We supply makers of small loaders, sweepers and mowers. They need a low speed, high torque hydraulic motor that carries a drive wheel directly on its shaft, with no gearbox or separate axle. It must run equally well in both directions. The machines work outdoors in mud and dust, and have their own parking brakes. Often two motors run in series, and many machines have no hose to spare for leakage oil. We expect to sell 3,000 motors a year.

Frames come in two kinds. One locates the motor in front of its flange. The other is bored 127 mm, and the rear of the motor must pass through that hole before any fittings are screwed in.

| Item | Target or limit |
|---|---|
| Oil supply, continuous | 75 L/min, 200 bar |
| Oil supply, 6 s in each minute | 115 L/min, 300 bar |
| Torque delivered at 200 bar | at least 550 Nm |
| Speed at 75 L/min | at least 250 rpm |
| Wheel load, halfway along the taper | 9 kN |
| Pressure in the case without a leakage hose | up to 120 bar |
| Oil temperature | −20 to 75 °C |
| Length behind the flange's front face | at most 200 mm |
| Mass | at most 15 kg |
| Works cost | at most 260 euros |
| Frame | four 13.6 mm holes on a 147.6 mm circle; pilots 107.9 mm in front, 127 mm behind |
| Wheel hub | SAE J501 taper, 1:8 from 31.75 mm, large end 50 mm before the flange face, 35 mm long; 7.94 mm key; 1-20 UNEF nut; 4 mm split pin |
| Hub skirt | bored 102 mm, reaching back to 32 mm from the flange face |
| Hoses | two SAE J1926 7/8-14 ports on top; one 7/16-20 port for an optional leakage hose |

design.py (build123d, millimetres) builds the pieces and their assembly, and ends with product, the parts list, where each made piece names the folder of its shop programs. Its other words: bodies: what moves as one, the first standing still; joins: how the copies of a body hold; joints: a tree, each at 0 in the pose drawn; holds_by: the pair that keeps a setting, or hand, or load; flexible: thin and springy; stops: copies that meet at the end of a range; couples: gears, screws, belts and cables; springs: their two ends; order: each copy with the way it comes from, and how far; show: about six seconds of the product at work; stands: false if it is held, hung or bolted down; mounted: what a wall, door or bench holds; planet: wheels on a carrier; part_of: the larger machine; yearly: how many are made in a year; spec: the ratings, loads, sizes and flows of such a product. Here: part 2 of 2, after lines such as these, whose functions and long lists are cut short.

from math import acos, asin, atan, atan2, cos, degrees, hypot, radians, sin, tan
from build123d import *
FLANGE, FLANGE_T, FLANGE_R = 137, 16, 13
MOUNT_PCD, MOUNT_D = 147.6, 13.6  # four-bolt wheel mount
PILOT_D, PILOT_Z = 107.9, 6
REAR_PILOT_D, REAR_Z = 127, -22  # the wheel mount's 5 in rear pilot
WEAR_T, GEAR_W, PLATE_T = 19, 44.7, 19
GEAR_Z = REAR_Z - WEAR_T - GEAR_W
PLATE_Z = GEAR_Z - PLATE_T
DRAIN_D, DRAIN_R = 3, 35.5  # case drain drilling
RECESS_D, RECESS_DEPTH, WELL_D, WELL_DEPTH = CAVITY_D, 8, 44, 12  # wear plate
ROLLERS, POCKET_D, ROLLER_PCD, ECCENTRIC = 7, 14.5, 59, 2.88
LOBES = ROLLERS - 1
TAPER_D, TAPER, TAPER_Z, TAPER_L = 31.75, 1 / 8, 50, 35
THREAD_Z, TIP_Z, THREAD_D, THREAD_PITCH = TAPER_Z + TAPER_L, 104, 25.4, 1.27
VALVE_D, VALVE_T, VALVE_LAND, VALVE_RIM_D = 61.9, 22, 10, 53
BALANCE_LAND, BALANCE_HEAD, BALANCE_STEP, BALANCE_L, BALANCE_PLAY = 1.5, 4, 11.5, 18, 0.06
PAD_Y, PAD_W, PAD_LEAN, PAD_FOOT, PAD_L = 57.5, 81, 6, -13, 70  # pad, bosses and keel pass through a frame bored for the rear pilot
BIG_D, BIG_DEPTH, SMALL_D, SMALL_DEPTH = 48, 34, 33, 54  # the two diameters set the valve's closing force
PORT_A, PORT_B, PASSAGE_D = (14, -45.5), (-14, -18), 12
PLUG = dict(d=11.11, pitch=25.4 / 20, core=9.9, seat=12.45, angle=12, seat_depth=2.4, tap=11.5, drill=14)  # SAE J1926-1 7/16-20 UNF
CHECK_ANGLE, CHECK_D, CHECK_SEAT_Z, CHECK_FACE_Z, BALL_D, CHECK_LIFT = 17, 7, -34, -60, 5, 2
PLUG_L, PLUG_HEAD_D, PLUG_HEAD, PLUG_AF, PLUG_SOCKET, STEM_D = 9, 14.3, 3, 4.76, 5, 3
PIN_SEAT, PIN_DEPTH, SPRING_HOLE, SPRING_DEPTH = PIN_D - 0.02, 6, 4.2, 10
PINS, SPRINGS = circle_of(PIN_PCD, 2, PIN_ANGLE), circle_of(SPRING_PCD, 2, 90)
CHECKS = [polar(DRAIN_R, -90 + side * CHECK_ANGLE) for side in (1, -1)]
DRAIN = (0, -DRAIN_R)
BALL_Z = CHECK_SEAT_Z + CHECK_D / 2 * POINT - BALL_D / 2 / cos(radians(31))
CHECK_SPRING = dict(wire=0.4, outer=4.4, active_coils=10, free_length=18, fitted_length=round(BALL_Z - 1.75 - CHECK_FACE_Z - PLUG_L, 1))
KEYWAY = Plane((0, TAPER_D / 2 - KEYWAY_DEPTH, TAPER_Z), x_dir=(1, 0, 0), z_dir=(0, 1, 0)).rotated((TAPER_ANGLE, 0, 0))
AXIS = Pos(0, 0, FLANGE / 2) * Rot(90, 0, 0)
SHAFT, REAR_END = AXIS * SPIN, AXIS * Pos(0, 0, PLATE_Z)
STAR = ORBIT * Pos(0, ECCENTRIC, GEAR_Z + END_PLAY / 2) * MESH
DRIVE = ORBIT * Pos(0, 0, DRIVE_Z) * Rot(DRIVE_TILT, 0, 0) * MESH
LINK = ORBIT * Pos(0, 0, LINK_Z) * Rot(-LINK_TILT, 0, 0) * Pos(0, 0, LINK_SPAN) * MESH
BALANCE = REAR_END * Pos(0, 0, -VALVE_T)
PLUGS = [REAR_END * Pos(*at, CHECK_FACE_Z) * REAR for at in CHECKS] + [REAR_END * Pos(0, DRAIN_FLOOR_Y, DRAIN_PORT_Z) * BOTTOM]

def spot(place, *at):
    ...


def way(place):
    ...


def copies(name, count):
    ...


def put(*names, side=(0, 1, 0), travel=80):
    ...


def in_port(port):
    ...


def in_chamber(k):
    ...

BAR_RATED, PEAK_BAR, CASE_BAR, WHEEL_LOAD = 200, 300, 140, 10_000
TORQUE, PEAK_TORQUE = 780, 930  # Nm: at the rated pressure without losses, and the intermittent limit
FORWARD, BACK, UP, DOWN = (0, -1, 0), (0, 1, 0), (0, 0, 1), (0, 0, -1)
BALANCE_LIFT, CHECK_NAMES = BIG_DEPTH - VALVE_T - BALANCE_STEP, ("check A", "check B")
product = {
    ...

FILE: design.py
    "joins": [
        *([c, "Output shaft-1", "press"] for c in copies("Bearing cone", 2)),
        *([c, "Bearing housing-1", "press"] for c in [*copies("Bearing cup", 2), "Dust seal-1", "Shaft seal-1"]),
        ["Key-1", "Output shaft-1", "press"], *([c, "Valve housing-1", "press"] for c in copies("Pin", 2)),
    ],
    "joints": [
        {"name": "shaft", "type": "hinge", "on": "frame", "moves": "shaft", "at": spot(AXIS, 0, 0, 0), "axis": way(AXIS)},
        {"name": "orbit", "type": "hinge", "on": "frame", "moves": "line of centres", "at": spot(AXIS, 0, 0, GEAR_Z), "axis": way(AXIS)},
        {"name": "star", "type": "hinge", "on": "line of centres", "moves": "star", "at": spot(STAR, 0, 0, GEAR_W / 2), "axis": way(STAR)},
        # the drives have no bearings: they wobble in their splines, with about 1 of end float between them
        {"name": "main drive", "type": "hinge", "on": "line of centres", "moves": "main drive", "at": spot(DRIVE, 0, 0, 0), "axis": way(DRIVE)},
        {"name": "valve drive", "type": "hinge", "on": "line of centres", "moves": "valve drive", "at": spot(LINK, 0, 0, 0), "axis": way(LINK)},
        # the valve also floats endwise with the balance ring, which presses it on its plate
        {"name": "valve", "type": "hinge", "on": "frame", "moves": "valve", "at": spot(REAR_END, 0, 0, -VALVE_LAND / 2), "axis": way(AXIS)},
        {"name": "balance ring", "type": "slide", "on": "frame", "moves": "balance ring", "at": spot(BALANCE, 0, 0, -BALANCE_STEP), "axis": BACK, "range": [0, BALANCE_LIFT]},
        *({"name": name, "type": "slide", "on": "frame", "moves": name, "at": spot(REAR_END, *at, BALL_Z), "axis": BACK, "range": [0, CHECK_LIFT], "holds_by": "load"}
          for name, at in zip(CHECK_NAMES, CHECKS)),
    ],
    "stops": [
        {"joint": "balance ring", "at": 0, "between": ["Balance ring-1", "Disc valve-1"]},
        {"joint": "balance ring", "at": BALANCE_LIFT, "between": ["Balance ring-1", "Valve housing-1"]},
        *({"joint": name, "at": 0, "between": [ball, "Valve housing-1"]} for name, ball in zip(CHECK_NAMES, copies("Check ball", 2))),
        *({"joint": name, "at": CHECK_LIFT, "between": [f"Check ball-{k}", f"Check plug-{k}"]} for k, name in enumerate(CHECK_NAMES, 1)),
    ],
    "springs": [
        *({"copy": name, "from": ["frame", spot(REAR_END, *at, -BIG_DEPTH - SPRING_DEPTH)], "to": ["balance ring", spot(BALANCE, *at, -BALANCE_STEP)]}
          for name, at in zip(copies("Valve spring", 2), SPRINGS)),
        *({"copy": name, "from": ["frame", spot(REAR_END, *at, CHECK_FACE_Z + PLUG_L)], "to": [body, spot(REAR_END, *at, CHECK_FACE_Z + PLUG_L + CHECK_SPRING["fitted_length"])]}
          for name, body, at in zip(copies("Check spring", 2), CHECK_NAMES, CHECKS)),
    ],
    "couples": [  # star and drives turn on the line of centres; against the frame they, the shaft and the valve all turn 1:1
        {"follows": "star", "drive": "orbit", "ratio": -ROLLERS / LOBES, "between": ["Star-1", "Roller-5"], "planet": True},
        {"follows": "main drive", "drive": "star", "ratio": 1, "between": ["Main drive-1", "Star-1"]},
        {"follows": "shaft", "drive": "main drive", "ratio": 1 / ROLLERS, "between": ["Output shaft-1", "Main drive-1"]},
        {"follows": "valve drive", "drive": "star", "ratio": 1, "between": ["Valve drive-1", "Star-1"]},
        {"follows": "valve", "drive": "valve drive", "ratio": 1 / ROLLERS, "between": ["Disc valve-1", "Valve drive-1"]},
    ],
    "order": [
        {"group": "shaft unit", "steps": [
            {"put": ["Output shaft-1"]}, put("Bearing cone-1", "Bearing cup-1"), put("Inner spacer-1", "Outer spacer-1"),
            put("Bearing cone-2", "Bearing cup-2"), put("Retaining ring-1")]},
        {"group": "valve end", "steps": [
            {"put": ["Valve housing-1"]}, put(*copies("Check ball", 2)), put(*copies("Check spring", 2)),
            put("Plug seal-1", "Plug seal-2"), put(*copies("Check plug", 2)), put("Plug seal-3", side=DOWN), put("Drain plug-1", side=DOWN),
            put(*copies("Pin", 2), *copies("Valve spring", 2), "Section seal-4", side=FORWARD),
            {"group": "balance", "steps": [{"put": ["Balance ring-1"]}, put("Outer balance seal-1", "Inner balance seal-1")]},
            put("@balance", side=FORWARD)]},
        {"put": ["Bearing housing-1"]}, put("Dust seal-1"), put("Backup washer-1"), put("Shaft seal-1"), put("@shaft unit", travel=140),
        put("Section seal-1"),
        {"group": "wear plate", "steps": [{"put": ["Wear plate-1"]}, put("Shaft face seal-1", side=FORWARD), put("Section seal-2")]},
        put("@wear plate"), put("Main drive-1"), put("Gear ring-1"), put("Star-1"), put(*copies("Roller", ROLLERS)), put("Thrust disc-1"), put("Valve drive-1"),
        {"group": "valve plate", "steps": [{"put": ["Valve plate-1"]}, put("Section seal-3", side=FORWARD)]},
        put("@valve plate"), put("Disc valve-1"), put("@valve end"), put(*copies("Tie bolt", 4), travel=170),
        put(*copies("Port cap", 2), side=UP), put("Key-1", side=way(SHAFT * KEYWAY.location)), put("Slotted nut-1", side=FORWARD),
    ],
    "show": [{"move": {"orbit": LOBES * 360}, "seconds": 3.5, "steady": True}, {"move": {"orbit": 0}, "seconds": 3, "steady": True}],
    "stands": False,
    "mounted": ["Bearing housing-1"],
    "part_of": "hydraulic wheel drive",
    "spec": {
        "size": [FLANGE, TIP_Z - PLATE_Z + PAD_L, FLANGE], "grams": 13100,
        "mates": [["Bearing housing-1", f"PCD {MOUNT_PCD}"], ["Bearing housing-1", f"pilot {PILOT_D}"], ["Bearing housing-1", f"pilot {REAR_PILOT_D}"],
                  ["Output shaft-1", "SAE J501 1-1/4 taper"], ["Output shaft-1", "1-20 UNEF"], ["Valve housing-1", "7/8-14 UNF"], ["Valve housing-1", "7/16-20 UNF"]],
        "work": [{"drive": "orbit", "by": "fluid", "out": "shaft", "travel": 360 / LOBES, "newtons": 660_000, "rated": 1000 * TORQUE / LOBES}],
        "loads": [{"joint": "shaft", "newton_metres": PEAK_TORQUE}, {"on": "Output shaft-1", "newtons": WHEEL_LOAD, "way": UP, "at": spot(AXIS, 0, 0, TAPER_Z + TAPER_L / 2)},
                  {"in": "Valve housing-1", "bar": PEAK_BAR}, {"in": "Gear ring-1", "bar": PEAK_BAR}, {"in": "Bearing housing-1", "bar": CASE_BAR}],
        "flows": [  # the star always stands between the ports: oil fills a growing chamber, and leaves a shrinking one
            {"of": "mineral oil", "bar": BAR_RATED, "in": in_port(PORT_A), "out": in_chamber(-1), "open": {"orbit": 0}, "shut": {"orbit": 180}, "bore": 5},
            {"of": "mineral oil", "bar": BAR_RATED, "in": in_chamber(2), "out": in_port(PORT_B), "open": {"orbit": 0}, "shut": {"orbit": 180}, "bore": 5},
            {"of": "mineral oil", "bar": CASE_BAR, "in": spot(AXIS, 0, 2 - RECESS_D / 2, REAR_Z - 5), "out": spot(PLUGS[2], 0, 0, -PLUG["tap"]), "bore": 2.5},
            *({"of": "mineral oil", "bar": CASE_BAR, "in": spot(REAR_END, *DRAIN, -DRAIN_D - 2), "out": in_port(port), "open": {name: CHECK_LIFT}, "shut": {name: 0}, "bore": 2.5}
              for name, port in zip(CHECK_NAMES, (PORT_A, PORT_B)))],
    },
}
